# Vertical take-off observation aircraft

**What and who**
- A twin-boom, fixed-wing electric drone that takes off and lands vertically and carries stabilised daylight and thermal cameras.
- For survey and patrol teams who work from small clearings and travel by van. Each aircraft is built to order for one customer.

**Flight**
- Span 3.7 m; take-off mass 17 kg.
- 2.5 hours in the air on one charge, with about 3 minutes of hover.
- Cruise at 30 to 40 knots.
- Total lift in hover at least 1.4 times the weight, even at the end of a flight.
- Gusts and turns up to 4 g.
- Lands on level, firm ground at up to 1 m/s sink.

**Cameras**
- View ahead from 15° above the horizon to straight down.
- Turns without end about the vertical axis.

**In the field**
- No packed piece longer than 1.9 m.
- Rigged with ordinary hand keys, with no loose cables to connect.
- One action from outside makes every propulsion motor dead and leaves radio and autopilot running.

**Environment**
- Works in hot sun and through a passing shower. No ingress rating is asked for.

**Making it**
- 40 aircraft a year.
- The maker is a small airframe workshop. It doesn't lay up composite shells, and has no steel moulding tools for this volume.

**Design reasoning**

## What hover and cruise ask

My first mass estimate is 19.2 kg without cables, above the 17 kg asked. I therefore size at 188 N, or 47 N on each of four lift rotors.

- **Wing:** chord 350 mm to y 720, then tapering to 250 at the tip, gives 1.18 m². At 35 knots (18 m/s) the lift coefficient is 188 / (198 Pa × 1.18) = 0.80. At 30 knots it is 1.09, which is close to the stall.
- **Hover:** a 635 mm rotor needs 47^1.5 / √(2 × 1.225 × 0.317) = 366 W ideal, and a 560 mm one 415 W. At 65% rotor and 90% motor efficiency, four take about 2.7 kW, or 60 A at 44 V.
- **Energy:** 2.5 h × 9 A + 3 min × 60 A = 25.5 Ah. Two 6-cell packs in series give 27 Ah.

## Choices that shape the aircraft

| Question | Chosen | Alternative, and why it loses |
|---|---|---|
| Cruise thrust | Separate 16 x 10 pusher | Tilting the front rotors: a 25 x 8 rotor at its 5,500 rpm limit has a pitch speed of 18.6 m/s, below 40 knots (20.6 m/s). The pusher reaches 29.6 m/s at 7,000 rpm |
| Tail between the booms | Inverted V | A level tailplane with two fins: an elevator and two rudders need three servos; the V needs two |
| Wing joint | At y 205 | At the booms: the joiner would lie where the boom saddle grips the spar and 152 N of rotor thrust enters |
| Propeller clearance | Low gear, folding blades | Longer legs: the open disc reaches 37 mm below ground, so the legs would have to be longer by more than that, and would add drag for the whole flight |
| Skin support | Foam core | Ribs alone: a flat 0.8 mm polycarbonate panel 100 mm wide buckles near 4 × 0.95 × 2,300 × (0.8/100)² = 0.6 MPa, against an estimated 12 MPa at 4 g |

## Carrying the wing's bending to the fuselage

Each wing slides onto a carbon joiner, 21.9 mm outside and 17 inside, bonded in a 7075 carry-through block. At 4 g each half lifts 377 N, about 0.79 m outboard of the block's edge. That is 298 N m; over 657 mm³ it makes 450 MPa, without relief from the wing's own weight. The tube must be proof-loaded.

The wing thins and sweeps outboard, so a 25 mm main spar meets a 16 mm outer spar in a milled elbow at y 845. There 189 N × 0.48 m = 90 N m at 19.2 kg and 4 g, and the socket's 595 mm³ bears 150 MPa. The outer spar bears more where it leaves the socket: 80 N m over 227 mm³ is 350 MPa.

The wing's cores are pocketed from below under at least 3 mm of foam. I estimate that the skin buckles there at 18 MPa or more.

## Booms that carry lift, tail and leads

A milled saddle threads onto the spar and joins the boom tubes across it. The rear stub tube, 25.9 x 23, takes 76 N × 0.70 m = 53 N m at full rotor thrust: 53,000 / 645 = 83 MPa.

At each boom and tail joint one M4 screw clamps the outer and the inner wall onto a ring nut, so no hollow tube is squeezed. Leads pass through the nut's 14 mm bore. The rear motor mounts carry the tail, so two keels stiffen them, and the tail lead runs between the keels.

## Torque at each axis

| Axis | Needs | Has |
|---|---|---|
| Lift rotors | About 1.4 N m in hover, 2.3 at 76 N | Direct motor on two ball bearings, 1.5 rated, 3 peak |
| Pusher | About 310 W at the shaft in cruise; 0.4 N m at 7,000 rpm | Direct motor, 1.0 rated |
| Ailerons | 0.33 N m at 40 knots, with a hinge coefficient of 0.3 | Geared servo through a 20 mm arm and 28 mm horn, 0.6 rated |
| Ruddervators | 0.51 N m, likewise | 0.6 rated |
| Camera pan, tilt | Friction and lead drag; a brass weight balances the ball | 0.12 and 0.08 rated |

The turret hangs on four silicone dampers of 2 N/mm, at about 18 Hz. Hovering rotors turn at 63 Hz or more.

## Standing low

A 25 x 5 leaf of 7075 and a rubber nose buffer make three points. The leaf has no holes; clamps hold it through rubber pads. At 1 m/s, with the rotors still carrying the weight, I estimate 25 mm of travel: 9.4 N/mm × 25 × 146 mm / 104 mm³ = 330 MPa. The clamp screws then clear the ground by about 3 mm; with the rotors already stopped, they would strike it.

## Making forty a year

| Pieces | Material | Process, and what it asks |
|---|---|---|
| Fuselage, wing, tail and flap skins | Polycarbonate | Formed over moulds, then routed; inside corners suit the cutter |
| Wing and tail cores | Rigid foam | Routed; grooves and pockets open downward |
| Frames, longerons, webs, all ribs but the printed root ribs | Plywood | Laser-cut flat |
| Nose, cowl, stubs, pods, turret shells, fittings | PA12 | Powder-printed, with ducts, bosses and sockets in one piece |
| Carry-through, saddles, elbows, motor mounts | 7075 | Milled |
| Gear spring | 7075 | Bar bent at about seven thicknesses' radius |
| Battery tray, avionics deck, payload shelf | 5052 | Laser-cut and folded |
| Horns, latches, firewall, gimbal plate | 6061 | Laser-cut |
| Rotor caps, pitot mast, spinner plate | 6061 | Turned |
| Spars, joiners, booms | Carbon tube | Bought; sliding ends ground |

Motors, rotors, servos, packs, radio, autopilot, cameras and connectors are bought.

## Power and leads

The packs feed a power board through a 175 A fuse. All propulsion current then passes an arming plug on the left side. Five 50 A fuses feed the controllers; those of the lift motors sit in their pods, on the aluminium mounts.

Wings, booms, tail, nose, cowl, battery tray and avionics deck mate their connectors as they slide home. Every lead runs inside the airframe. A 12-way slip ring lets the camera pan without end.

## Building and servicing

1. Bond frames, rails and longerons into one fuselage half, close the other, then add the gear and wing stubs.
2. Thread saddle and ribs onto each spar, add elbow, outer spar and cores, and close the skins. Build the tail likewise.
3. Fit the servos, build motors and controllers into the booms, and fit boards, cowl and turret.
4. In the field, fit wings, booms, tail, battery tray, nose and rotors; insert the arming plug last.

The power board is reached through the deck hatch, and the supply board with the cowl off. The packs draw out forward on their tray.

## Verdict on the brief

| Target | Verdict |
|---|---|
| Span 3.7 m | Met: 3.70 m over the tip lights |
| Mass 17 kg | Missed: about 19.2 kg before cables; a lighter core foam would save some 0.7 kg. Fit that foam once it is shown to hold the skin at 4 g; ask the buyer whether the other 1.5 kg and the cables may stay, as taking 1.5 kg from the packs costs 8.1 Ah, or 0.9 h of cruise |
| 2.5 hours | To be tested: 1.5 Ah is left, and drag must stay near 13 N at 35 knots, a lift-to-drag ratio of about 14 with stopped rotors in the wind |
| 30 to 40 knots | To be tested; 30 knots has little stall margin at the present mass. The autopilot starts the lift rotors before the wing stalls, at a speed to be found in flight; this costs charge |
| Lift 1.4 times weight | To be tested: estimated 288 / 188 = 1.5 on empty packs |
| 4 g | To be tested by proof load, joiner and outer spar first |
| 1 m/s landing | To be tested; the autopilot lets the rotors carry the weight until the gear has taken the impact |
| Camera view | Met: 20° up to 90° down ahead, endless pan. The nose hides what the thermal camera would see above about 22° up. Looking aft, belly and buffer hide everything above about 22° down from the day camera, and above about 36° down from the thermal one |
| Packed length 1.9 m | Met: the wing is 1.66 m |
| Hand keys, no loose cables | Met: M3 and M4 socket screws; only a changed pack has a plug to connect, on its tray |
| Motors dead in one action | Met: pull the arming plug; radio and autopilot are fed from ahead of it and stay on |
| Sun and shower | To be tested; the hull drains but isn't sealed |
| 40 a year without steel moulds or laid-up shells | Tooling met: the skins are polycarbonate sheet, whose forming needs no steel, and no other piece made here needs a mould. The rate isn't shown: the hours per aircraft must be worked out against the workshop's |

The model that follows lacks the lighter foam, and its note on the pusher still lets it run only while both height readings are over 2 m; the lock described below must replace that before it is flown. Next:

1. Fly the rotors' start, to find its speed, and the pusher's lock; release waits for both.
2. Load a wing with the lighter foam, weigh the aircraft with cables, and repeat the sums for lift, stall and charge before release.
3. Take that weight and the low gear's limits to the buyer and get an answer on both; release waits for it too.

The low gear sets three limits, which stay open until the buyer has answered. The camera ball stands 32 mm above ground before gear and buffer settle under the weight, and touches at 8.6° nose down or a little less. The aircraft must land level. The pusher may run only in the air or on a trestle. A toggle cuts its command during ground work. After take-off the autopilot unlocks it once height sensor and barometer both read over 2 m, and it stops and locks it for the landing descent. In between, the two readings have no say: out of the laser's range, or over a valley below the take-off point, they would stop it in cruise. On the trestle, the toggle is on and the autopilot's motor test passes the lock.

design.py (build123d, millimetres) builds the pieces and their assembly, and ends with product, the parts list, where each made piece names the folder of its shop programs. Its other words: bodies: what moves as one, the first standing still; joins: how the copies of a body hold; joints: a tree, each at 0 in the pose drawn; loops: pins that close a linkage; cables: drawn only; order: each copy with the way it comes from, and how far; show: about six seconds of the product at work; yearly: how many are made in a year; spec: the ratings, loads, sizes and flows of such a product; drives: what moves each axis; balances: it walks, flies, swims or balances. Part 1 of 6:

FILE: design.py
"""Twin-boom VTOL camera aircraft of 3.7 m span: four lift rotors, a pusher, an inverted-V tail and a camera turret.

x runs forward from the wing's leading edge, y toward the left wing, z up. Of each pair, the first copy is the left one.
Heights are from a datum just under the belly; on its gear, the aircraft stands with that datum STANCE above the ground.
"""
import math
from collections import namedtuple
from functools import cache

from build123d import *


# In wings and tail they are bonded to cores of rigid foam, which are pocketed from below
BOND = 0.15  # glue line
SLIP = 0.1  # what a tube or spigot is smaller than its bore
PRINT_FIT = 0.3  # what a printed hole is larger than the part in it
LEAD_IN = 0.5
ROUTED_R = 3.2  # inside corners of the skins
PLY, WEB, FRAME_PLY = 3, 2, 4  # ribs, spar webs and bulkheads
PRINT_WALL = 1.6
SHEET, SHEET_BEND = 1.2, 1.5  # trays: thickness and inside radius
DECK_SHEET, DECK_BEND = 2, 2  # the same for the avionics deck, whose rear flange pushes the D-sub home
CLEAR = {2: 2.4, 2.5: 2.9, 3: 3.4, 4: 4.5, 8: 8.2}  # clearance holes by screw size
PILOT = {2.2: 1.7, 2.9: 2.3}  # pilot holes for tapping screws
CLINCH_HOLE = 5.4
TAPE, TAPE_REACH, KEEL_TAPE = 0.3, 10, 24  # glass tape inside the seams: thickness, reach behind a leading edge, width on the keel

# Wing
HALF_SPAN, ROOT_Y, KINK_Y = 1850, 205, 720
WING_Z, DIHEDRAL, INCIDENCE = 198, 1.2, 2.5
ROOT_CHORD, TIP_CHORD, TIP_SETBACK = 350, 250, 132
ROOT_THICK, ROOT_CAMBER, TIP_THICK, TIP_CAMBER = 35, 10.5, 21.5, 6.5
WING_SKIN, LAND = 0.8, 4  # the skins are bonded on a land at the trailing edge
SPAR_X, SPAR_Z, SPAR_D, SPAR_BORE, SPAR_LENGTH = -100, 8, 25, 22, 640
OUTER_SPAR_D, OUTER_SPAR_BORE, OUTER_SPAR_LENGTH = 16, 13, 895
ELBOW_SWEEP, ELBOW_ROLL = 5.5, 1.5  # they keep the outer spar in the thickest part of the wing
ELBOW_REACH, ELBOW_COLLAR, ELBOW_SOCKET, ELBOW_BORE = 50, 6, 21, 17
JOINER_FROM, JOINER_LENGTH, JOINER_BORE = 5, 400, 17
PIN_X, PIN_Z, PIN_D, PIN_LENGTH = -265, 6.5, 6, 30  # incidence pin
ROOT_RIB = 16  # width
OUTER_RIBS_Y = (828, 1738)  # at both ends of the aileron
RIB_RIM, RIB_HOLES_X = 3.5, (-45, -80, -110, -140, -175, -207, -240)  # lightening holes
LEAD_X, LEAD_Z = -150, 19  # where the aileron lead crosses the boom
LEAD_WAY, CORE_R, CORE_ROOM = 10, 4, 1.5  # in the cores: width of a lead's groove, inside corners, room round what lies in a pocket
CELL, CELL_WEB, CELL_ROOF, CELL_TAIL = (190, 48), 4, 3, 35  # their pockets: greatest size, foam between and over them, and behind the last
FEEDS_X, AILERON_LEAD_X = (-64, -136), -143  # where the booms' leads leave the root rib, and the aileron's lead passes the next
SKIN_SCREW_X = -30
BRIDGE, BRIDGE_TABLE, BRIDGE_ENDS = 6, (78, 28), (-24, -230)  # the bridge carries the upper skin over the boom
COMPASS_X, COMPASS_Y, COMPASS, COMPASS_LEAD_Z = -76, 940, (22, 30, 8), -1  # flush under each wing
CONNECTORS_X, CONNECTOR_Z, CONNECTOR = (-58, -142), 9, (28, 15)
LATCH_X, LATCH_PITCH, LATCH = -320, 16, (14, 32, 1.5)
LATCH_BOSS = 8.4  # rises through the skin, so that the latch is screwed onto solid material
TIP_LIGHT_X = -340
STUB_FROM, STUB_END = 42.5, 14
STUB_BLEND = [(STUB_FROM, 8), (62, 7), (70, 3), (76, 0.8), (84, 0)]  # y, and how far the leading edge runs forward into the fuselage
STUB_EDGE = [(4, 67), (-20, 58.5), (-50, 50.5), (-90, 46), (-130, 49), (-200, 59.5), (-280, 67)]  # x, y; the upper skin ends on the deck 1 thick, and filler fairs it in

# Control surfaces; X is forward of the hinge, Y along it, Z out of the upper skin
AILERON_Y, AILERON_HALF, AILERON_HINGE = 1285, 448, 0.78
RUDDER_HALF, RUDDER_HINGE = 346, 0.55
HINGE_GAP, END_GAP, STRIP_WIDTH, STRIP = 1, 2.5, 17, 0.5  # aramid hinge strip
FIXED_WEB_X, FLAP_WEB_X = 10, -9
SERVO_X, SERVO_Z, SERVO_ARM, SERVO_CASE = 46, -8, 20, (30, 35.5, 10)
SERVO_LUGS = ((20, 14), (56, 14))
HORN_X, HORN, HORN_SLOT, LINK_PIN = -4, 2, 5, 2
BAY_LENGTH, BAY_WIDTH, BAY_FLOOR, BAY_RIM, COVER = 54, 92, -3, -18.6, 1.2
BLISTER_X, BLISTER_LENGTH, BLISTER_R, BLISTER_MOUTH = 40, 72, 16, 22
CLEVIS_D, CLEVIS_REACH, PUSHROD_LENGTH = 5, 16, 30

# Tail
TAIL_X, TAIL_CHORD, TAIL_THICK, TAIL_SKIN, TAIL_ANGLE, TAIL_INCIDENCE = -1128, 212, 19, 0.5, 37.5, 2
APEX_STUB, ROOT_STUB, TAIL_SPIGOT, TAIL_WALL = 45, 26, 20, 1.3
TAIL_SPAR_X, TAIL_SPAR_D, TAIL_SPAR_BORE, TAIL_SPAR_LENGTH = -42, 12, 10, 735
TAIL_LEAD_X = -92
TAIL_SEAM_X, BOOM_END_X, TAIL_LIGHT_X = -1100, -1385, -82

# Booms: outside and bore of the two tube sizes, and the ends of each tube
BOOM_Y, BOOM_Z = 612, 205
BIG_TUBE, SMALL_TUBE = (30, 26), (26, 23)
SLEEVE_END_X, FRONT_BOOM_FROM, REAR_STUB_END_X, REAR_BOOM_FROM, TAIL_BOOM_END_X = 178, 25, -493, -375, -1190
BOOM_BOLTS_X = (52, -395, -1116)
SADDLE_LENGTH, SADDLE_STRAP, SADDLE_PORT_X, SADDLE_PORT_Z, SADDLE_PORT = 66, 2.5, 23, 5, 14
SADDLE_PIN_Z, SADDLE_PIN = 18.5, (4, 35)  # two dowels through the saddle and the ribs beside it set the boom's pitch
SPIGOT, SPIGOT_WALL = 35, 2.5
KEY_D, KEY_SUNK, MOUNT_KEY, PLUG_KEY, PLUG_KEY_AT = 3, 0.2, 4, 6, 12  # dowels through the tubes' walls that set mounts and connectors
BOOM_NUT, BOOM_NUT_BORE, BOOM_NUT_OFFSET = 12, 14, 2.5
BOOM_WASHER, BOOM_COLLAR = (11, 2), (29, 12)
CONNECTOR_LENGTH, CONNECTOR_NOSE, ROUND_NOSE = 16, 8, 16  # body and nose of every connector; across the nose of a round one
JOINT_GAP = 1  # between the bodies of a boom's plug and socket, so that the screw alone sets how far the boom goes in
FRONT_NOTCH, REAR_NOTCH = 13, 110  # how far the tubes run into the upper skin

# Lift drives; heights are from the boom's axis
FRONT_ROTOR_X, REAR_ROTOR_X = 595, -835
FRONT_ROTOR_D, REAR_ROTOR_D = 635, 560
ROTOR_ANGLES = (-4, 12, -6, -1)
MOTOR_D, MOTOR_Z, MOTOR_HEIGHT, MOTOR_PCD = 96, -7, 36, 36
HUB_HEIGHT, HUB_PITCH, CAP_D, CAP = 9, 15, 26, 2
HUB_PILOT = 4
MOUNT_Z, MOUNT_WIDTH, MOUNT_DISC, MOUNT_EYE, MOUNT_FILLET = -14, 28, 52, 16, 9
LUG_X, AFT_LUG_X, LUG, LUG_BORE = 138, 58, 8, 13
KEELS, KEEL_DEPTH, KEEL_WAY = 13, 14, 7  # under the rear mount: width over both keels, their depth, and the channel between them
KEEL_SLOTS, KEEL_SLOT = ((-48.5, 18), (129.5, 16)), 6  # x and length; the tail's lead dives through them
KEEL_FAIRING = 34
ESC_X, ESC, ESC_HOLES, ESC_EAR = 92, (68, 34, 18), (60, 21), 3  # the bay takes controllers up to 70 x 38 x 20
POD_WALL, WELL_D, WELL_SKIRT_Z = 1.3, 104, 6
POD_VENT_R, POD_VENT = 41, 16
# Pod sections: x, half width, half height, edge radius, height of the middle
FRONT_POD = [(0, 69, 16.6, 9, 0), (-20, 67, 16.6, 9, 0), (-45, 59, 16.6, 10, 0), (-80, 44, 16.6, 11, 0), (-122, 29, 16.5, 12, 0), (-160, 20, 16, 13.5, 0), (-200, 14.6, 14.6, 14.4, 0)]
REAR_POD = [(190, 16.6, 16.6, 16.4, 0), (155, 21, 16.6, 15, 0), (122, 30, 16.6, 12.5, 0), (80, 46, 16.6, 11, 0), (40, 60, 16.6, 10, 0), (0, 66, 16.6, 10, 0),
            (-35, 61, 16.6, 10, 0), (-66, 45, 16.6, 11, 0), (-95, 27, 16.2, 12.5, -0.8), (-120, 18.5, 15.5, 13.5, -1.9), (-150, 14.8, 14.8, 14.6, -2.9)]
FRONT_POD_SCREWS, REAR_POD_SCREWS = ((42, 42), (-72, 32)), ((70, 33), (-39, 42))
# Blade sections: share of the radius, chord, pitch angle, thickness
LIFT_BLADE = [(0.03, 26, 0, 7), (0.11, 31, 9, 6.5), (0.21, 52, 20, 5), (0.34, 58, 18, 4), (0.55, 50, 13, 3), (0.76, 38, 10, 2.4), (0.93, 27, 8, 1.8), (0.98, 19, 7, 1.4), (1, 7, 7, 1)]
PUSHER_BLADE = [(0.28, 7, 0, 9), (0.34, 19, 26, 8), (0.44, 34, 28, 5), (0.6, 34, 22, 3.5), (0.8, 27, 17, 2.6), (0.94, 18, 14, 1.8), (1, 9, 13, 1.2)]

# Fuselage sections: x, half width, belly, deck, height of the lower and upper corner, fullness
NOSE_X, COWL_X, HULL_HALF, HULL_WALL = 235, -400, 72, 1.2
NOSE_SEAM, COWL_SEAM = (NOSE_X, HULL_HALF, 4, 217, 34, 46, 0.74), (COWL_X, HULL_HALF, 45, 215, 34, 46, 0.74)
HULL = [NOSE_SEAM, (100, HULL_HALF, 9, 222, 34, 46, 0.74), (-110, HULL_HALF, 18, 227, 34, 46, 0.74), (-270, HULL_HALF, 25, 224, 34, 46, 0.74),
        (-340, HULL_HALF, 33, 220, 34, 46, 0.74), COWL_SEAM]
NOSE = [NOSE_SEAM, (295, 70, 25, 215, 34, 45, 0.73), (355, 66, 48, 213, 35, 44, 0.71), (420, 60, 94, 211, 38, 42, 0.67), (470, 54, 121, 208, 38, 39, 0.63),
        (520, 45, 134, 205, 35, 32, 0.59), (560, 34, 148, 202, 28, 24, 0.56), (590, 22, 163, 199, 19, 15, 0.55), (606, 12, 176, 196, 10, 9, 0.55), (613, 6, 183, 195, 5.8, 5.8, 0.55)]
COWL = [COWL_SEAM, (-430, 70, 52, 212, 40, 49, 0.71), (-480, 63, 68, 206, 50, 54, 0.63), (-525, 53, 87, 199, 52, 53, 0.57), (-556, 46, 101, 193, 45.8, 45.8, 0.55)]
CARRY, CARRY_LUG_Y, CARRY_LUG = (27, 170, 28), 35, 13  # carry-through block
DOCK_X, DOCK_TOP, AFT_FRAME_X, FRAME_WINDOW = -245, 110, -298, 58
COWL_FRAME_X, COWL_FRAME_FROM, COWL_CONNECTOR_X, COWL_CONNECTOR_Z = -376, 172, -381, 188
HULL_PORT, HULL_PORT_Z = 18, 3  # cable holes into the stubs
HATCH_FRONT, HATCH_REAR, HATCH_R = (-121, 223.5), (-290, 219.5), 6.2  # the opening
HATCH, HATCH_SCREW_Y = (179, 92), 28
SEAL_TAPE, SEAL_SQUEEZE = (4, 1), 0.3
SILL, SILL_DROP = (17, 72, 9), 7
NOSE_PANEL_X, NOSE_PANEL = 296, (38, 52, 0.4)
RING_BACK, RING_LIP, RING_WALL = 18, 28, 3  # nose ring
NOSE_SCREW_X, NOSE_SCREW_Z = 253, 83
NOSE_CONNECTOR_Z, NOSE_LUG = 194, 13.5
DECK_SCREWS_X, DECK_SCREW_Z = (6, 94, 182), 141
DECK, DECK_X, DECK_Z, DECK_LEDGE = (282, 132.6, 18), 70.8, 131, 12  # avionics deck
DECK_CONNECTOR_Z, DECK_END = 160, (76, 41)
# D-sub shell 5, IEC 60807: flange, screw pitch, rear body, and the nose of the socket; a mated pair is 8.5 over its flanges
DSUB_FLANGE, DSUB_PITCH, DSUB_BODY, DSUB_NOSE, DSUB_EAR = (66.9, 15.4, 1), 61.11, (55, 13.3, 11), (52.4, 10.7, 6), 3
SLIDE_PLAY = 0.4  # on each side of deck, shelf and tray
SHELF_SCREWS = ((303, 158), (341, 150))
SHELF, SHELF_X, SHELF_Z = (62, 125, 27), 322, 140  # payload shelf
TRAY, TRAY_X, TRAY_Z, TRAY_STOP = (509, 115, 12), 32.5, 44, 42  # battery tray
RAIL_DEPTH, RAIL_LEDGE, RAIL_LIP, RAIL_BAYS, RAIL_MOUTH = 16, 2.5, 2.4, 5, (14, 4)
HANDLE_Z, HANDLE_PITCH, HANDLE_D, HANDLE_REACH = 56, 70, 8, 35  # the handle pulls close to the tray's floor
PACK_PAD_HEIGHT, PACK_PAD_Z = 36, 66
TRAY_SCREW = (271, 51)
PACK, PACKS_X, STRAP, STRAP_PITCH = (195, 88, 75), (187, -11), (20, 1.5), 90
MAIN_CONNECTOR, MAIN_POLES, MAIN_CONNECTOR_Z, EAR_REACH, EAR = (34, 16), 16, 62, 6, 4
FUSE, FUSE_X, FUSE_Y, FUSE_ANGLE, FUSE_PITCH = (84, 22, 26), -166, 27.5, 22, 50  # holder of a MIDI fuse, on the tray behind the packs
BOARD, BOARD_R, BOARD_X, POWER_SHELF_Z, SPACER = (138, 66, 1.6), 3, -207, 140, 8
BOARD_HOLES, MIDDLE_POST_X = (130, 58), 7
TERMINALS = {"battery +": (-48, 25), "arming +": (-13, 25), "left rear +": (20, 25), "left -": (36, 25), "left front +": (52, 25),
             "battery -": (-48, -25), "arming -": (-13, -25), "right rear +": (20, -25), "right -": (36, -25), "right front +": (52, -25),
             "pusher +": (-62, 7), "pusher -": (-62, -7)}  # on the power board
TWINS, TWIN_PITCH, TERMINAL = ("battery +", "battery -", "arming +", "arming -"), 16, (10, 10, 8)  # these have two terminals each
TERMINAL_PIN, PIN_PITCH, PIN_HOLE = (1.1, 2.7), 4.435, 1.85  # nine pins each, as on the Wuerth 74650194
TONGUE, BARREL, BARREL_Y = (11, 2), (8, 22), 17  # their two-hole lugs are angled, and the barrels point down beside the board
SUPPLY, SUPPLY_Z, SUPPLY_HOLES, SUPPLY_MIDDLE_POST = (120, 84, 1.6), 112, (112, 76), (13.5, 24)  # the supply board stands behind the aft frame
SUPPLY_SOCKETS_Y, SUPPLY_SOCKETS_X = 36, {"left servos": -43, "autopilot": -28, "link": -12, "master switch": 2, "radio": 12, "payload": 21, "beacon": 30, "right servos": 42}
ARMING_X, ARMING_Z, ARMING = -150, 108, (34, 16, 28)
AUTOPILOT_X, RADIO_X, RECEIVER_X, PAD = -8, 92, 180, 4
RADIO_HOLES, COMPUTER_HOLES, COMPUTER_Y = (70, 48), (40, 64), -12
PUSHER_ESC_X, PUSHER_ESC_HOLES, PUSHER_ESC_DROP = -456, (40, 22), 4
AFT_WINDOWS = ((46, 124, 48), (156, 202, 54))  # bottom, top and half width
SWITCH_X, SWITCH_Y, SWITCH_BUSH, SWITCH_LEAN = -328, 23, 6, 12
COWL_PLATE = (24, 12, 1.2)
COWL_LIP, COWL_SCREWS_Z, COWL_SCREW_Y = 18, (100, 150), 16
LIDAR_X, LIDAR_Z, LIDAR = -430, 62, (22, 36, 20)
CONE_X, CONE_D, CONE_HEIGHT = 210, 48, 31
PANEL_X, PANEL = 104, (134, 44, 7)
SPLICES_X, SPLICE_SCREWS_Y, SPLICE = (24, 178), (-32, -16, 16, 32), (10, 76, 7)
HATCH_WASHER = (16, 2)
BEACON_X, BEACON, BEACON_CAP = -38, (21, 21, 6), (25, 25, 3.5)
DECK_HOLE_Y, DECK_HOLE = 6, 6  # leads of the deck fittings
WHIP_X, WHIP_Y, WHIP_Z, WHIP_LENGTH, WHIP_LUG = -369, 94, 184, 88, (26, 24)
STANCE, LANDING_PAD = 19, (20, 5)
GEAR_X, GEAR_TRACK, GEAR_TOP = -345, 380, 24  # the leaf spring under the belly
GEAR_BAR, GEAR_KNEE_Y, GEAR_FOOT, GEAR_BEND_R = (25, 5), 52, 32, 38
GEAR_CLAMP, GEAR_BOLT_PITCH, GEAR_PAD, GEAR_SQUEEZE, GEAR_NUT_Z = (14, 4), 38, 4, 0.6, 49
SKID, SKID_SEAT, SKID_ROOT = (100, 108), (52, 88), (72, 98)
SKID_SLOT = GEAR_BAR[0] + 0.8  # takes the widest bent bar in the narrowest print
BUFFER_X, BUFFER = 208, (36, 24)
DRAIN = 3
PITOT_Z, MAST_D, MAST_LENGTH, MAST_IN, PROBE_D, PROBE_LENGTH = 189, 8, 50, 22, 5, 88
MAST_COLLAR, MAST_WAIST, MAST_HEAD = 11, 7.5, 9.5

# Pusher
PUSHER_Z, PUSHER_D = 147, 406
BLADE_PIN_R, BLADE_ROOT, BLADE_FOLD = 50, (8, 12), 85  # the blades fold back when it stands still
FIREWALL_X = -490
FIREWALL, FIREWALL_D, FIREWALL_PCD, PUSHER_PCD = 3, 80, 68, 30
SPINNER_X, SPINNER_D, SPINNER_LENGTH, SPINNER_PLATE, PUSHER_HUB = -558, 90, 43, 3, 22
SPINNER_LIP, SPINNER_SLOT, SPINNER_SLOT_R = (1.5, 4.5), (19, 23), 6  # width and height of the plate's lip and of the blades' slots

# Turret; heights are from the centre of the ball, but TURRET_Z, NOTCH_Z and RECESS_Z are from the datum
TURRET_X, TURRET_Z, NOTCH_X, NOTCH_Z = 422, 74, 355, 133
BALL_R, BALL_HALF, BALL_FACE, BALL_SPLIT = 60.5, 40, 46, -22
YOKE_R, YOKE_TOP, NECK_R, NECK_TOP, HOOD_Z = 63, 55, 44, 83, 36
CHEEK_R, CHEEK_IN, CHEEK_OUT, CHEEK_WALL, CHEEK_CAP_D, CHEEK_SCREW_Z = 40, 41, 53.5, 3, 60, 23
ISOLATORS, RECESS_Z, RECESS_FLOOR, DOME = (90, 52), 202, 3, (13, 5)
ISOLATOR, ISOLATOR_D, SWAY = 15, 18, 4  # SWAY is the turret's room all round
GIMBAL_PLATE, SLIP_RING_PCD, SLIP_RING_FLANGE, SLIP_RING_SHAFT, COUPLING_D = (106, 68, 3), 18.5, 2.5, 8, 19
PAN_MOTOR, PAN_STATOR_PCD, PAN_ROTOR_PCD = (47, 24), 34, 30
TILT_MOTOR, TILT_STATOR_PCD, TILT_ROTOR_PCD = (35, 18), 24, 13
TILT_BEARING, AXLE_FLANGE, AXLE_PCD, AXLE_BORE, AXLE_BOSS = (12, 21, 5), (28, 2), 21, 8, 6
# Cameras: height of the axis, body width and length, screw pitch, window
DAY_CAMERA, NIGHT_CAMERA = (-11, 32, 55, 26, 26), (18, 22, 34, 17, 14)
BALL_FRONT_WALL, WINDOW, BALL_SCREW_Z = 3, 1, 44
HOOD_NOTCH = (36, 48)  # width and height; the thermal camera looks up through it
TILT_RANGE, STOP_BEYOND, STOP_R, STOP_PIN = (-90, 20), 2, 19.5, (3, 10)
GYRO, TRIM_WEIGHT, TRIM_HOLE, TRIM_AT = (26, 26, 8), (36, 6), 3.2, (-50, 12)


# ---------------------------------------------------------------- frames and sections

SIDES = (1, -1)
UPPER, LOWER = 1, -1
CUT = Mode.SUBTRACT
BASE = (Align.CENTER, Align.CENTER, Align.MIN)
TOP = (Align.CENTER, Align.CENTER, Align.MAX)
FLIP = Rot(180, 0, 0)
ALONG_X, ALONG_Y = Rot(0, 90, 0), Rot(-90, 0, 0)  # each lays a piece's z along that axis

WING_PLANE = Pos(0, 0, WING_Z) * Rot(DIHEDRAL, 0, 0)
WING = WING_PLANE * Rot(0, -INCIDENCE, 0)
SPAR = WING * Pos(SPAR_X, 0, SPAR_Z)
SADDLE = Pos(SPAR.position.X, BOOM_Y, BOOM_Z) * Rot(DIHEDRAL, 0, 0)
SPAR_RISE = (SADDLE.inverse() * SPAR).position.Z
BOOM_STATION = (WING.inverse() * SADDLE).position.Y
ELBOW = Pos(SPAR_X, ROOT_Y + SPAR_LENGTH, SPAR_Z) * ALONG_Y * Rot(0, 0, -ELBOW_ROLL)  # in the wing, on the end of the main spar
ELBOW_BEND = Pos(0, 0, ELBOW_COLLAR) * Rot(0, -ELBOW_SWEEP, 0)
CARRY_AT = Pos(SPAR.position.X, 0, SPAR.position.Z + 1)
MAIN_FRAMES_X = [SPAR.position.X + way * (CARRY[0] + FRAME_PLY) / 2 for way in (1, -1)]
CARRY_BOLT_Z = -(CARRY[2] + CARRY_LUG) / 2
TAIL_SPAN = BOOM_Y / math.cos(math.radians(TAIL_ANGLE))
TAIL_HALF = (TAIL_SPAN - APEX_STUB - ROOT_STUB) / 2
TAIL_LEAN = Rot(-TAIL_ANGLE, 0, 0)
AFT_SPIGOT = Pos(-AFT_LUG_X - LUG, 0, 0) * Rot(0, -TAIL_INCIDENCE, 0)  # on the rear motor mount; it sets the tail's incidence
FRONT_DRIVE, REAR_DRIVE = Pos(FRONT_ROTOR_X, BOOM_Y, BOOM_Z), Pos(REAR_ROTOR_X, BOOM_Y, BOOM_Z)
TAIL_BOOM_FROM = REAR_ROTOR_X - AFT_LUG_X - LUG
TAIL_ROOT = REAR_DRIVE * AFT_SPIGOT * Pos(TAIL_X - TAIL_BOOM_FROM, 0, 0)
APEX = TAIL_ROOT * Pos(0, -BOOM_Y, BOOM_Y * math.tan(math.radians(TAIL_ANGLE)))
TAIL = APEX * TAIL_LEAN * Pos(0, APEX_STUB + TAIL_HALF, 0)
NOSE_PLUG = Pos(NOSE_X + RING_LIP, 0, NOSE_CONNECTOR_Z) * ALONG_X * Rot(0, 0, 90)
COWL_WAY = Vector(HULL[-2][0] - COWL_X, 0, HULL[-2][3] - COWL_SEAM[3]).normalized()  # the cowl's lip slides in along the deck
COWL_PLUG = Plane((COWL_CONNECTOR_X, 0, COWL_CONNECTOR_Z), (0, 1, 0), -COWL_WAY).location
TURRET = Pos(TURRET_X, 0, TURRET_Z)
BAY_X = FIXED_WEB_X + WEB + SLIP + BAY_LENGTH / 2
BAY_SCREWS = [(BAY_X + i * (BAY_LENGTH / 2 - 4), j * (BAY_WIDTH / 2 - 4)) for i in (1, -1) for j in (1, -1)]
LINK_Z = SERVO_Z - SERVO_ARM


def sided(place, side):
    """A place on the left side, or its image on the right."""
    plane = Plane(place)
    origin, x_dir, z_dir = (Vector(v.X, side * v.Y, v.Z) for v in (plane.origin, plane.x_dir, plane.z_dir))
    return Plane(origin, x_dir, z_dir).location


def both(*places):
    return [sided(place, side) for side in SIDES for place in places]


def seat(d, depth):
    """The room of a hole with a lead-in, down from z = 0."""
    with BuildPart() as room:
        Cylinder(d / 2, depth, align=TOP)
        Cone(d / 2, d / 2 + 2 * LEAD_IN, 2 * LEAD_IN)
    return room.part


def connector_room():
    return CONNECTOR[0] + PRINT_FIT, CONNECTOR[1] + PRINT_FIT


def circle_of(count, pcd, start=0):
    return [(pcd / 2 * math.cos(a), pcd / 2 * math.sin(a)) for a in (math.radians(start + 360 * k / count) for k in range(count))]


def corners(length, width):
    return [(i * length / 2, j * width / 2) for i in (1, -1) for j in (1, -1)]


Foil = namedtuple("Foil", "nose chord camber thick skin")


def wing_foil(y):
    t = max(y - KINK_Y, 0) / (HALF_SPAN - KINK_Y)
    return Foil(-t * TIP_SETBACK, *(a + t * (b - a) for a, b in ((ROOT_CHORD, TIP_CHORD), (ROOT_CAMBER, TIP_CAMBER), (ROOT_THICK, TIP_THICK))), WING_SKIN)


def tail_foil(y=0):
    return Foil(0, TAIL_CHORD, 0, TAIL_THICK, TAIL_SKIN)


def chord_x(foil, share):
    return foil.nose - foil.skin - share * (foil.chord - foil.skin - LAND)


def mould_z(foil, x, face):
    """The inside of a skin: a NACA four-digit section."""
    u = min(max((chord_x(foil, 0) - x) / (chord_x(foil, 0) - chord_x(foil, 1)), 0), 1)
    half = 5 * foil.thick * (0.2969 * math.sqrt(u) - 0.126 * u - 0.3516 * u**2 + 0.2843 * u**3 - 0.1036 * u**4)
    return foil.camber * (1 - ((u - 0.4) / (0.4 if u < 0.4 else 0.6)) ** 2) + face * half


def mid_z(foil, x):
    return (mould_z(foil, x, UPPER) + mould_z(foil, x, LOWER)) / 2


def foil_curve(foil, y, face, out=0, aft=None):
    """One face of a section from the nose to x = aft, standing off the mould by out."""
    end = chord_x(foil, 1) if aft is None else aft
    point = lambda t: Vector(x := chord_x(foil, 0) + t * t * (end - chord_x(foil, 0)), y, mould_z(foil, x, face))
    points = [point(0) + Vector(out, 0, 0)]
    for k in range(1, 21):
        run = (point(k / 20) - point(k / 20 - 1e-4)).normalized()
        points.append(point(k / 20) + Vector(run.Z, 0, -run.X) * face * out)
    points[-1] = point(1) + Vector(0, 0, face * out)
    return Edge.make_spline(points, parameters=list(range(21)))


def skin_section(foil, y, face):
    inner, outer = foil_curve(foil, y, face), foil_curve(foil, y, face, foil.skin)
    edge = foil.nose - foil.chord
    land = Wire.make_polygon([inner @ 1, (edge, y, 0), (edge, y, face * foil.skin), outer @ 1], close=False)
    return Wire([inner, *land.edges(), outer, Edge.make_line(outer @ 0, inner @ 0)])


def foil_face(foil, y, out, aft=None):
    """A whole section, cut square at x = aft, or else with its trailing edge."""
    upper, lower = (foil_curve(foil, y, face, out, aft) for face in (UPPER, LOWER))
    edge = [] if aft is not None else [(foil.nose - foil.chord, y, face * out) for face in (UPPER, LOWER)]
    return Face(Wire([upper, *Wire.make_polygon([upper @ 1, *edge, lower @ 1], close=False).edges(), lower]))


def on_wing(x, y):
    """A place on the upper skin of the inner wing, with z square to it."""
    foil = wing_foil(y)
    slope = math.degrees(math.atan(mould_z(foil, x + 0.5, UPPER) - mould_z(foil, x - 0.5, UPPER)))
    return Pos(x, y, mould_z(foil, x, UPPER)) * Rot(0, -slope, 0) * Pos(0, 0, foil.skin)


Flap = namedtuple("Flap", "hinge foil half")


def flap_on(foil_at, share, y, half):
    spots = [(foil_at(s), s) for s in (y, y + 1)]
    a, b = (Vector(x := chord_x(foil, share), s, mould_z(foil, x, UPPER) - BOND - STRIP / 2) for foil, s in spots)
    forward = (b - a).cross(Vector(0, 0, 1))
    return Flap(Plane(a, forward, forward.cross(b - a)).location, foil_at, half)


AILERON = flap_on(wing_foil, AILERON_HINGE, AILERON_Y, AILERON_HALF)
RUDDER = flap_on(tail_foil, RUDDER_HINGE, 0, RUDDER_HALF)
HINGES = [*both(WING * AILERON.hinge), *both(TAIL * RUDDER.hinge)]


def flap_z(flap, x, y, face):
    """Where a rib or web ends under a skin, measured from the hinge."""
    spot = (flap.hinge * Pos(x, y, 0)).position
    return mould_z(flap.foil(spot.Y), spot.X, face) - spot.Z - face * BOND


def flap_plan(flap):
    """The chord plane under a hinge, with y along it."""
    plane = Plane(flap.hinge)
    return Plane((plane.origin.X, plane.origin.Y, 0), plane.x_dir, (0, 0, 1))


def row_at(rows, x):
    """The section at x, on curves that pass through the rows and never overshoot them."""
    rates = [[(v - u) / (b[0] - a[0]) for u, v in zip(a, b)] for a, b in zip(rows, rows[1:])]
    slopes = [rates[0], *([2 * p * q / (p + q) if p * q > 0 else 0 for p, q in zip(a, b)] for a, b in zip(rates, rates[1:])), rates[-1]]
    k = min(range(len(rates)), key=lambda k: (x - rows[k][0]) * (x - rows[k + 1][0]))
    step = rows[k + 1][0] - rows[k][0]
    t = (x - rows[k][0]) / step
    return [(1 + 2 * t) * (1 - t) ** 2 * a + t * (1 - t) ** 2 * step * p + t * t * (3 - 2 * t) * b + t * t * (t - 1) * step * q
            for a, b, p, q in zip(rows[k], rows[k + 1], slopes[k], slopes[k + 1])]


def hoop(row, inset=0):
    """A fuselage section: two arches and two straight sides."""
    x, half, belly, deck, low, high, full = row
    arches = []
    for way, spring, rise in ((1, deck - high, high), (-1, belly + low, low)):
        corner = Edge.make_bezier((x, half, spring), (x, half, spring + way * rise * full), (x, half * full, spring + way * rise), (x, 0, spring + way * rise))
        points = [corner @ (k / 8) + Vector(0, -(corner % (k / 8)).Z, (corner % (k / 8)).Y) * way * inset for k in range(9)]
        points += [Vector(x, -p.Y, p.Z) for p in points[-2::-1]]
        arches.append(Edge.make_spline(points, [Vector(0, 0, end * way * corner.length / 8) for end in (1, -1)], parameters=list(range(17)), scale=False))
    return Wire([arches[0], Edge.make_line(arches[0] @ 1, arches[1] @ 1), arches[1], Edge.make_line(arches[1] @ 0, arches[0] @ 0)])


def oval(row, inset=0):
    """A pod section: a rectangle with round edges."""
    x, half, high, radius, z = row
    with BuildSketch(Plane.YZ.shift_origin((0, 0, z)).offset(x)) as section:
        RectangleRounded(2 * (half - inset), 2 * (high - inset), radius - inset)
    return section.sketch.face().outer_wire()


def stations(start, end, count=24):
    """Closer together toward the ends, which keeps a loft fair."""
    return [start + (end - start) * (1 - math.cos(math.pi * k / count)) / 2 for k in range(count + 1)]


def lofted(rows, section, inset=0, start=None, end=None):
    start, end = rows[0][0] if start is None else start, rows[-1][0] if end is None else end
    return Solid.make_loft([section(row_at(rows, x), inset) for x in stations(start, end)])


@cache
def hull(inset=0):
    return lofted(HULL, hoop, inset)


@cache
def cowl(inset=0):
    return lofted(COWL, hoop, inset)


def on_hull(x, y, way=1):
    """A place on the deck (way 1) or the belly (-1), with z pointing out."""
    point, normal = max((hull() if x > COWL_X else cowl()).find_intersection_points(Axis((x, y, 0), (0, 0, 1))), key=lambda hit: way * hit[0].Z)
    normal = normal if normal.Z * way > 0 else -normal
    return Plane(point, Vector(1, 0, 0) - normal * normal.X, normal).location


def on_deck(plan, under, over):
    """A patch that follows the deck, between two heights above it."""
    with BuildPart() as part:
        extrude(Plane.XY.offset(WING_Z) * plan, HULL_HALF)
        add(hull(-over), mode=Mode.INTERSECT)
        add(hull(-under), mode=CUT)
    return part.part


def hatch_z(x):
    return HATCH_FRONT[1] + (x - HATCH_FRONT[0]) * (HATCH_REAR[1] - HATCH_FRONT[1]) / (HATCH_REAR[0] - HATCH_FRONT[0])


def mirrored(part):
    with BuildPart() as other:
        add(mirror(part, Plane.XZ, mode=Mode.PRIVATE))
    return other.part


def blade(rows, diameter, hand):
    """One blade along x. With hand 1 it pulls along z when it turns anticlockwise."""
    sections = []
    for station in stations(rows[0][0], 1, 18):
        share, chord, pitch, thick = row_at(rows, station)
        place = Pos(share * diameter / 2, 0, 0) * Rot(hand * pitch, 0, 0)
        faces = [[(0, hand * chord * y, thick * z) for y, z in ((0.5, 0), (0.4, 0.7 * rise), (0.15, rise), (-0.2, 0.7 * rise), (-0.5, 0))] for rise in (0.6, -0.4)]
        sections.append(Wire([Edge.make_spline([(place * Pos(p)).position for p in points], parameters=[0, 0.14, 0.38, 0.7, 1]) for points in faces]))
    return Solid.make_loft(sections)


# ---------------------------------------------------------------- wings, tail and control surfaces

def skin(foil_at, spans, face, plan):
    """A formed skin; plan is what the router leaves of it."""
    with BuildPart() as part:
        add(Solid.make_loft([skin_section(foil_at(y), y, face) for y in spans], ruled=True))
        extrude(Plane.XY.offset(-ROOT_THICK) * plan, 2 * ROOT_THICK, mode=Mode.INTERSECT)
    return part.part


def between(y0, y1):
    with BuildSketch() as plan:
        with Locations((-ROOT_CHORD / 2, (y0 + y1) / 2)):
            Rectangle(2 * ROOT_CHORD, y1 - y0)
    return plan.sketch


def fixed_plan(flap, y0, y1, face, half):
    """A fixed skin, less its control surface; the lower one has the opening for the servo."""
    with BuildSketch() as plan:
        add(between(y0, y1))
        with Locations(flap_plan(flap).location):
            with Locations((HINGE_GAP / 2 - ROOT_CHORD / 2, 0)):
                RectangleRounded(ROOT_CHORD, 2 * half, ROUTED_R, mode=CUT)
            if face == LOWER:
                with Locations((BAY_X, 0)):
                    RectangleRounded(BAY_LENGTH + 0.4, BAY_WIDTH + 0.4, ROUTED_R, mode=CUT)
    return plan.sketch


def wing_top_plan():
    with BuildSketch() as plan:
        add(fixed_plan(AILERON, ROOT_Y, HALF_SPAN, UPPER, AILERON_HALF + END_GAP))
        with Locations((0, BOOM_STATION)):
            Ellipse(FRONT_NOTCH, BIG_TUBE[0] / 2 + 0.4, mode=CUT)
        with Locations((-ROOT_CHORD + REAR_NOTCH / 3, BOOM_STATION)):
            Ellipse(2 * REAR_NOTCH / 3, SMALL_TUBE[0] / 2 + 0.6, mode=CUT)
            Rectangle(REAR_NOTCH, SMALL_TUBE[0] + 1.2, align=(Align.MAX, Align.CENTER), mode=CUT)
        with Locations((LATCH_X, ROOT_Y + LATCH_PITCH / 2)):
            Circle(LATCH_BOSS / 2 + PRINT_FIT, mode=CUT)
    return plan.sketch


def wing_bottom_plan():
    with BuildSketch() as plan:
        add(fixed_plan(AILERON, BOOM_STATION, HALF_SPAN + 5, LOWER, AILERON_HALF + END_GAP))
        with Locations((COMPASS_X, COMPASS_Y)):
            RectangleRounded(COMPASS[0] + 0.4, COMPASS[1] + 0.4, ROUTED_R, mode=CUT)
    return plan.sketch


def tail_plan(face):
    return fixed_plan(RUDDER, -TAIL_HALF, TAIL_HALF, face, TAIL_SPAN)


def flap_skin_plan(flap, face):
    with BuildSketch() as plan:
        with Locations(flap_plan(flap).location):
            with Locations((-HINGE_GAP / 2 if face == UPPER else FLAP_WEB_X, 0)):
                Rectangle(ROOT_CHORD / 2, 2 * flap.half, align=(Align.MAX, Align.CENTER))
                if face == LOWER:
                    SlotOverall(8 * HORN_SLOT, HORN_SLOT, mode=CUT)
    return plan.sketch


WING_STATIONS, OUTER_STATIONS = (ROOT_Y - 5, KINK_Y, HALF_SPAN + 5), (KINK_Y, HALF_SPAN)
TAIL_STATIONS = (-TAIL_HALF - 5, TAIL_HALF + 5)
BOOM_SLOT = BIG_TUBE[0] / 2 + BOND
SKIN_SCREW = on_wing(SKIN_SCREW_X, BOOM_STATION)


@cache
def make_left_wing_top():
    with BuildPart() as part:
        add(skin(wing_foil, WING_STATIONS, UPPER, wing_top_plan()))
        with Locations(SKIN_SCREW):
            Cylinder(CLEAR[2] / 2, 4 * WING_SKIN, mode=CUT)
    return part.part


def make_right_wing_top():
    return mirrored(make_left_wing_top())


@cache
def make_left_wing_bottom():
    return skin(wing_foil, (BOOM_STATION + BOOM_SLOT, *OUTER_STATIONS), LOWER, wing_bottom_plan())


def make_right_wing_bottom():
    return mirrored(make_left_wing_bottom())


INNER_HALF = (BOOM_STATION - BOOM_SLOT - ROOT_Y) / 2


def make_inner_wing_bottom():
    return skin(wing_foil, (-KINK_Y, KINK_Y), LOWER, between(-INNER_HALF, INNER_HALF))


@cache
def make_left_aileron_top():
    return skin(wing_foil, OUTER_STATIONS, UPPER, flap_skin_plan(AILERON, UPPER))


def make_right_aileron_top():
    return mirrored(make_left_aileron_top())


@cache
def make_left_aileron_bottom():
    return skin(wing_foil, OUTER_STATIONS, LOWER, flap_skin_plan(AILERON, LOWER))


def make_right_aileron_bottom():
    return mirrored(make_left_aileron_bottom())


def make_tail_outer_skin():
    return skin(tail_foil, TAIL_STATIONS, UPPER, tail_plan(UPPER))


def make_tail_inner_skin():
    return skin(tail_foil, TAIL_STATIONS, LOWER, tail_plan(LOWER))


def make_ruddervator_outer_skin():
    return skin(tail_foil, TAIL_STATIONS, UPPER, flap_skin_plan(RUDDER, UPPER))


def make_ruddervator_inner_skin():
    return skin(tail_foil, TAIL_STATIONS, LOWER, flap_skin_plan(RUDDER, LOWER))


def web_front(flap, y):
    """x of the front face of the rear web, where a rib at y ends."""
    a, b = ((flap.hinge * Pos(FIXED_WEB_X + WEB + BOND, s, 0)).position for s in (0, 1))
    return a.X + (y - a.Y) * (b.X - a.X) / (b.Y - a.Y)


def rib(foil, aft, holes, lightening, blunt=True):
    """A rib in the XZ plane; a blunt one leaves room for the seam tape. holes: x, z, diameter."""
    with BuildPart() as part:
        extrude(foil_face(foil, 0, -BOND, aft), PLY / 2, both=True)
        with BuildSketch(Plane.XZ):
            if blunt:
                with Locations((chord_x(foil, 0), 0)):
                    Rectangle(2 * (TAPE_REACH + LEAD_IN), ROOT_THICK)
            for x, z, d in holes:
                with Locations((x, z)):
                    Circle(d / 2)
            for x in lightening:
                with Locations((x, mid_z(foil, x))):
                    Circle(math.floor(2 * (mould_z(foil, x, UPPER) - mid_z(foil, x) - RIB_RIM)) / 2)
        extrude(amount=PLY, both=True, mode=CUT)
    return part.part


SPAR_HOLE = (SPAR_X, SPAR_Z, SPAR_D + 0.2)
SADDLE_PINS = [Pos(way * SADDLE_PORT_X, 0, SADDLE_PIN_Z) * ALONG_Y for way in (1, -1)]
SADDLE_PORTS = [(WING.inverse() * SADDLE * Pos(way * SADDLE_PORT_X, 0, SADDLE_PORT_Z)).position for way in (1, -1)]
RIB_TAIL = 0.95  # share of the chord at which a whole rib ends


def make_inner_rib():
    foil = wing_foil(0)
    ports = [(p.X, p.Z, SADDLE_PORT) for p in SADDLE_PORTS]
    pins = [(p.X, p.Z, SADDLE_PIN[0] + SLIP) for p in ((WING.inverse() * SADDLE * place).position for place in SADDLE_PINS)]
    return rib(foil, chord_x(foil, RIB_TAIL), [SPAR_HOLE, (LEAD_X, LEAD_Z, 7), *ports, *pins], (RIB_HOLES_X[0], *RIB_HOLES_X[-3:]))


OUTER_SPAR = Axis(ELBOW * ELBOW_BEND)


def outer_rib(y, *holes):
    foil, crossing = wing_foil(y + PLY / 2), Plane.XZ.offset(-y).intersect(OUTER_SPAR)
    spar = SPAR_HOLE if y < ROOT_Y + SPAR_LENGTH else (crossing.X, crossing.Z, OUTER_SPAR_D + 0.4)
    return rib(foil, chord_x(foil, RIB_TAIL - 0.02), [spar, *holes], [x for x in RIB_HOLES_X if x < foil.nose - 28 and abs(x - spar[0]) > 30])


def make_outer_rib_a():
    return outer_rib(OUTER_RIBS_Y[0], (COMPASS_X, COMPASS_LEAD_Z, 7))


def make_outer_rib_b():
    return outer_rib(OUTER_RIBS_Y[1])


def make_tip_rib():
    foil = wing_foil(HALF_SPAN)
    return rib(foil, chord_x(foil, RIB_TAIL - 0.02), [(TIP_LIGHT_X, mid_z(foil, TIP_LIGHT_X), 3.1)], (), blunt=False)


def make_boom_bridge():
    """Stands on the saddle and both its tubes, and carries the upper skin between the two ribs there. It is widest where it is thin, over the saddle."""
    front, rear = BRIDGE_ENDS
    with BuildPart() as part:
        extrude(foil_face(wing_foil(0), 0, -BOND, rear), BRIDGE_TABLE[1] / 2, both=True)
        with BuildSketch():
            with Locations((front, 0)):
                Rectangle(front - rear, BRIDGE, align=(Align.MAX, Align.CENTER))
            with Locations((SPAR_X, 0)):
                Rectangle(*BRIDGE_TABLE)
        extrude(amount=ROOT_THICK, both=True, mode=Mode.INTERSECT)
        with Locations(Pos(0, -BOOM_STATION, 0) * WING.inverse() * SADDLE):
            for start, length, top in ((-SADDLE_LENGTH / 2 - 1, SADDLE_LENGTH + 2, SADDLE_TOP), (0, ROOT_CHORD, BIG_TUBE[0] / 2), (-ROOT_CHORD, ROOT_CHORD, SMALL_TUBE[0] / 2)):
                with Locations((start, 0, top + SLIP)):
                    Box(length, 2 * BRIDGE_TABLE[1], 2 * ROOT_THICK, align=(Align.MIN, Align.CENTER, Align.MAX), mode=CUT)
        with Locations(on_section(LEAD_X, LEAD_Z)):
            Hole(3)
        with Locations(on_wing(SKIN_SCREW_X, 0)):
            Hole(PILOT[2.2] / 2)
    return part.part


# A core: its sections, their stations, x of its rear face at a station, the axis and diameter of its spar, and its pockets.
# Grooves and pockets are open below; each has the place of its ceiling, its length and its width
Core = namedtuple("Core", "foil spans aft spar spar_d pockets")


def groove(start, end, top, width=LEAD_WAY):
    a, b = Vector(*start, top), Vector(*end, top)
    return Plane((a + b) / 2, b - a, (0, 0, 1)).location, (b - a).length + width, width


def bay_end(flap, way):
    """Where a servo's lead leaves its bay: x, y."""
    end = (flap.hinge * Pos(SERVO_X, way * BAY_WIDTH / 2, 0)).position
    return end.X, end.Y


def bay_pocket(flap):
    top = max((flap.hinge * Pos(BAY_X + x, y, BAY_FLOOR + COVER)).position.Z for x, y in corners(BAY_LENGTH, BAY_WIDTH)) + BOND
    return flap_plan(flap).location * Pos(BAY_X - CORE_R / 2, 0, top), BAY_LENGTH + 2 * CORE_ROOM + CORE_R, BAY_WIDTH + 2 * CORE_ROOM


def core_tail(y):
    return chord_x(wing_foil(y), RIB_TAIL)


def core_front(foil):
    """The seam tape lies in front of a core."""
    return chord_x(foil, 0) - TAPE_REACH - LEAD_IN


def cells(foil_at, y0, y1, ahead, behind):
    """Pockets in rows, under a roof of foam. They fill the field between two stations and two lines, which ahead and behind give as x at a station."""
    along = math.ceil((y1 - y0 - CELL_WEB) / (CELL[0] + CELL_WEB))
    pitch, pockets = (y1 - y0 - CELL_WEB) / along, []
    for ends in ((y0 + k * pitch + CELL_WEB, y0 + (k + 1) * pitch) for k in range(along)):
        widths = [ahead(y) - behind(y) - CELL_WEB for y in ends]
        count = math.ceil(min(widths) / (CELL[1] + CELL_WEB))
        width = min(widths) / count - CELL_WEB
        for n in range(count):
            a, b = (Vector(ahead(y) - CELL_WEB / 2 - (n + 0.5) * field / count, y) for y, field in zip(ends, widths))
            top = min(mould_z(foil_at(p.Y), p.X + side * width / 2, UPPER) for p in (a, b) for side in SIDES) - BOND - CELL_ROOF
            pockets.append((Plane((a + b) / 2 + (0, 0, top), b - a, (0, 0, 1)).location, ends[1] - ends[0], width))
    return pockets


def beside(spar, d, way):
    """The line along the front (way 1) or the back of a spar's groove."""
    return lambda y: spar.position.X + (y - spar.position.Y) * spar.direction.X / spar.direction.Y + way * (d / 2 + BOND)


def nose_cells(foil_at, y0, y1, spar, d):
    return cells(foil_at, y0, y1, lambda y: core_front(foil_at(y)), beside(spar, d, 1))


def main_cells(y0, y1):
    return [*nose_cells(wing_foil, y0, y1, MAIN_SPAR, SPAR_D), *cells(wing_foil, y0, y1, beside(MAIN_SPAR, SPAR_D, -1), lambda y: core_tail(y) + CELL_TAIL)]


def web_cells(flap, y0, y1, spar, d, short=0):
    """Between a spar and the rear web, or short of the web."""
    return cells(flap.foil, y0, y1, beside(spar, d, -1), lambda y: web_front(flap, y) + short)


COMPASS_AT = Pos(COMPASS_X, COMPASS_Y, mould_z(wing_foil(COMPASS_Y), COMPASS_X, LOWER) - WING_SKIN)
MAIN_SPAR, RIB_GAP = Axis((SPAR_X, 0, SPAR_Z), (0, 1, 0)), PLY / 2 + BOND
INNER_RIBS_Y = [BOOM_STATION + way * (BOOM_SLOT + PLY / 2) for way in (-1, 1)]
INNER_SPANS = (ROOT_Y + ROOT_RIB + BOND, INNER_RIBS_Y[0] - RIB_GAP)

MIDDLE_SPANS = (INNER_RIBS_Y[1] + RIB_GAP, KINK_Y, OUTER_RIBS_Y[0] - RIB_GAP)
OUTER_SPANS = (OUTER_RIBS_Y[0] + RIB_GAP, OUTER_RIBS_Y[1] - RIB_GAP)
TAIL_CORE_HALF, TAIL_SPAR = TAIL_HALF - TAIL_SPIGOT - BOND, Axis((TAIL_SPAR_X, 0, 0), (0, 1, 0))
ELBOW_ROOM, PAST_ELBOW, BAY_ROOM = SPAR_D + 5, COMPASS_Y - COMPASS[1], BAY_WIDTH / 2 + 2 * CORE_ROOM

INNER_CORE = Core(wing_foil, INNER_SPANS, core_tail, MAIN_SPAR, SPAR_D, [
    *(groove((x, INNER_SPANS[0]), (port.X, INNER_SPANS[1]), CONNECTOR_Z + 5) for x, port in zip(FEEDS_X, SADDLE_PORTS)),
    groove((LEAD_X, INNER_SPANS[0]), (LEAD_X, INNER_SPANS[1]), LEAD_Z + 2), *main_cells(*INNER_SPANS)])
MIDDLE_CORE = Core(wing_foil, MIDDLE_SPANS, core_tail, MAIN_SPAR, SPAR_D, [
    groove((COMPASS_X, MIDDLE_SPANS[0]), (COMPASS_X, MIDDLE_SPANS[2]), COMPASS_LEAD_Z + 3),
    groove((LEAD_X, MIDDLE_SPANS[0]), (AILERON_LEAD_X, MIDDLE_SPANS[2]), LEAD_Z + 2), *main_cells(*MIDDLE_SPANS[::2])])
OUTER_CORE = Core(wing_foil, OUTER_SPANS, lambda y: web_front(AILERON, y), OUTER_SPAR, OUTER_SPAR_D, [
    groove((SPAR_X - CORE_ROOM, OUTER_SPANS[0]), (SPAR_X - CORE_ROOM, ELBOW.position.Y + ELBOW_REACH), SPAR_Z + SPAR_D / 2 + BOND, ELBOW_ROOM),
    groove((COMPASS_X, OUTER_SPANS[0]), (COMPASS_X, COMPASS_Y - COMPASS[1] / 2), COMPASS_LEAD_Z + 3),
    (COMPASS_AT * Pos(0, 0, COMPASS[2] + BOND), COMPASS[0] + CORE_ROOM, COMPASS[1] + CORE_ROOM),
    groove((AILERON_LEAD_X, OUTER_SPANS[0]), bay_end(AILERON, -1), CONNECTOR_Z + 3),
    groove(bay_end(AILERON, 1), (RIB_HOLES_X[-1], OUTER_SPANS[1]), CONNECTOR_Z),
    bay_pocket(AILERON),
    *nose_cells(wing_foil, OUTER_SPANS[0], PAST_ELBOW, MAIN_SPAR, ELBOW_ROOM), *nose_cells(wing_foil, COMPASS_Y + COMPASS[1] / 2, OUTER_SPANS[1], OUTER_SPAR, OUTER_SPAR_D),
    *web_cells(AILERON, OUTER_SPANS[0], PAST_ELBOW, MAIN_SPAR, ELBOW_ROOM + 4), *web_cells(AILERON, PAST_ELBOW, AILERON_Y - BAY_ROOM, OUTER_SPAR, OUTER_SPAR_D),
    *web_cells(AILERON, AILERON_Y - BAY_ROOM, AILERON_Y + BAY_ROOM, OUTER_SPAR, OUTER_SPAR_D, BAY_LENGTH + CORE_ROOM),
    *web_cells(AILERON, AILERON_Y + BAY_ROOM, OUTER_SPANS[1], OUTER_SPAR, OUTER_SPAR_D)])
TAIL_CORE = Core(tail_foil, (-TAIL_CORE_HALF, TAIL_CORE_HALF), lambda y: web_front(RUDDER, y), TAIL_SPAR, TAIL_SPAR_D, [
    *(groove(bay_end(RUDDER, way), (TAIL_LEAD_X, way * TAIL_CORE_HALF), 2.5) for way in SIDES), bay_pocket(RUDDER),
    *nose_cells(tail_foil, -TAIL_CORE_HALF, TAIL_CORE_HALF, TAIL_SPAR, TAIL_SPAR_D),
    *(cell for ends in ((-TAIL_CORE_HALF, -BAY_ROOM), (BAY_ROOM, TAIL_CORE_HALF)) for cell in web_cells(RUDDER, *ends, TAIL_SPAR, TAIL_SPAR_D))])


def spar_plane(core):
    """Square to the spar, with y pointing down."""
    return Plane(core.spar.position, core.spar.direction.cross(Vector(0, 0, 1)), core.spar.direction)


def foam_core(core):
    """Bonded to spar and skins. The wing's skin bears 12 MPa at 4 g in the sun, and on the roof of a pocket it buckles at 18 or more."""
    with BuildPart() as part:
        add(Solid.make_loft([foil_face(core.foil(y), y, -BOND, chord_x(core.foil(y), RIB_TAIL + 0.02)).outer_wire() for y in core.spans], ruled=True))
        with BuildSketch():
            Polygon(*[(core_front(core.foil(y)), y) for y in core.spans], *[(core.aft(y), y) for y in reversed(core.spans)], align=None)
        extrude(amount=ROOT_THICK, both=True, mode=Mode.INTERSECT)
        with BuildSketch(spar_plane(core)):
            Circle(core.spar_d / 2 + BOND)
            Rectangle(core.spar_d + 2 * BOND, ROOT_THICK, align=(Align.CENTER, Align.MIN))
        extrude(amount=HALF_SPAN, both=True, mode=CUT)
        for ceiling, length, width in core.pockets:
            with BuildSketch(Plane(ceiling)):
                RectangleRounded(length, width, CORE_R)
            extrude(amount=-ROOT_THICK, mode=CUT)
    return part.part


@cache
def make_left_inner_core():
    return foam_core(INNER_CORE)


def make_right_inner_core():
    return mirrored(make_left_inner_core())


@cache
def make_left_middle_core():
    return foam_core(MIDDLE_CORE)


def make_right_middle_core():
    return mirrored(make_left_middle_core())


@cache
def make_left_outer_core():
    return foam_core(OUTER_CORE)


def make_right_outer_core():
    return mirrored(make_left_outer_core())


def make_tail_core():
    return foam_core(TAIL_CORE)


def make_spar_elbow():
    """Makes one beam of the two spar tubes: its spigot is bonded in the main spar, the outer spar in its socket."""
    with BuildPart() as part:
        Cylinder((SPAR_BORE - SLIP) / 2, ELBOW_REACH, align=TOP)
        chamfer(part.edges().filter_by(GeomType.CIRCLE).sort_by(Axis.Z)[0], LEAD_IN)
        Cylinder(SPAR_D / 2, 2 * ELBOW_COLLAR, align=BASE)
        split(bisect_by=Plane(ELBOW_BEND), keep=Keep.BOTTOM)
        Cylinder(ELBOW_BORE / 2, ELBOW_REACH, align=TOP, mode=CUT)
        with Locations(ELBOW_BEND * Pos(0, 0, ELBOW_REACH)):
            Cylinder(ELBOW_SOCKET / 2, ELBOW_REACH, align=TOP)
            add(seat(OUTER_SPAR_D + SLIP, ELBOW_REACH), mode=CUT)
    return part.part


def on_section(x, z, y=0):
    """A place in a wing section, with z pointing outboard."""
    return Pos(x, y, z) * ALONG_Y


def make_root_rib():
    """Carries the wing's two plugs, the incidence pin and the insert of the latch."""
    foil = wing_foil(0)
    with BuildPart() as part:
        extrude(foil_face(foil, 0, -BOND, chord_x(foil, RIB_TAIL + 0.02)), ROOT_RIB / 2, both=True)
        with BuildSketch(Plane.XZ):
            with Locations((SPAR_X, SPAR_Z)):
                Circle((SPAR_D + PRINT_FIT) / 2)
            with Locations((PIN_X, PIN_Z)):
                Circle((PIN_D + PRINT_FIT) / 2)
            with Locations(*[(x, CONNECTOR_Z) for x in CONNECTORS_X]):
                Rectangle(*connector_room())
            for x in (-26, -176, -205, -232):
                with Locations((x, mid_z(foil, x))):
                    Circle(round(mould_z(foil, x, UPPER) - mid_z(foil, x) - 2.5))
        extrude(amount=ROOT_RIB, both=True, mode=CUT)
        with Locations(on_wing(LATCH_X, 0)):
            Cylinder(LATCH_BOSS / 2, 3, align=TOP)
            Cylinder(2, 5.2, align=TOP, mode=CUT)
    return part.part


def web(flap, x, half):
    """A spar web in the YZ plane, for a place where its aft face is x from the hinge."""
    with BuildPart() as part:
        with BuildSketch(Plane.YZ):
            ends = [(-half, UPPER), (half, UPPER), (half, LOWER), (-half, LOWER)]
            Polygon(*[(y, flap_z(flap, x, y, face)) for y, face in ends], align=None)
        extrude(amount=WEB / 2, both=True)
    return part.part


def make_wing_web():
    return web(AILERON, FIXED_WEB_X, AILERON_HALF + 1)


def make_aileron_web():
    return web(AILERON, FLAP_WEB_X - WEB, AILERON_HALF)


def make_tail_web():
    return web(RUDDER, FIXED_WEB_X, TAIL_HALF - BOND)


def make_ruddervator_web():
    return web(RUDDER, FLAP_WEB_X - WEB, RUDDER_HALF)


def flap_section(flap, y):
    """The room behind the web of a control surface, as far as it is 2.5 deep."""
    start = FLAP_WEB_X - WEB - SLIP
    length = next(n for n in range(20, 120) if flap_z(flap, start - n, y, UPPER) - flap_z(flap, start - n, y, LOWER) < 2.5)
    with BuildSketch(Plane.XZ) as section:
        with BuildLine():
            upper, lower = (ThreePointArc(*[(x, flap_z(flap, x, y, face)) for x in (start, start - length / 2, start - length)]) for face in (UPPER, LOWER))
            Line(upper @ 0, lower @ 0)
            Line(upper @ 1, lower @ 1)
        make_face()
    return section.sketch


def flap_rib(flap, y):
    with BuildPart() as part:
        extrude(flap_section(flap, y), WEB / 2, both=True)
    return part.part


def make_aileron_inner_rib():
    return flap_rib(AILERON, -AILERON_HALF + WEB / 2)


def make_aileron_outer_rib():
    return flap_rib(AILERON, AILERON_HALF - WEB / 2)


def make_ruddervator_rib():
    return flap_rib(RUDDER, 0)


def horn(flap):
    """The middle rib of a control surface, with the arm that the pushrod pulls."""
    start = FLAP_WEB_X - WEB - SLIP
    with BuildPart() as part:
        extrude(flap_section(flap, 0), HORN / 2, both=True)
        with BuildSketch(Plane.XZ):
            root = flap_z(flap, start, 0, LOWER)
            Polygon((start, root + 4), (start - 16, root + 4), (start - 16, root - 0.5), (HORN_X - 2, LINK_Z - 2.4), (HORN_X + 2.4, LINK_Z + 2), (start, root - 2), align=None)
            with Locations((HORN_X, LINK_Z)):
                Circle(3.5)
        extrude(amount=HORN / 2, both=True)
        with Locations(on_section(HORN_X, LINK_Z)):
            Hole((LINK_PIN + 0.05) / 2)
    return part.part


def make_aileron_horn():
    return horn(AILERON)


def make_ruddervator_horn():
    return horn(RUDDER)


def hinge_strip(flap):
    with BuildPart() as part:
        Box(STRIP_WIDTH, 2 * flap.half, STRIP)
    return part.part


def strip_place(flap):
    return flap.hinge * Rot(0, -math.degrees(math.atan2(flap_z(flap, 5, 0, UPPER) - flap_z(flap, -5, 0, UPPER), 10)), 0)


def make_aileron_hinge():
    return hinge_strip(AILERON)


def make_ruddervator_hinge():
    return hinge_strip(RUDDER)
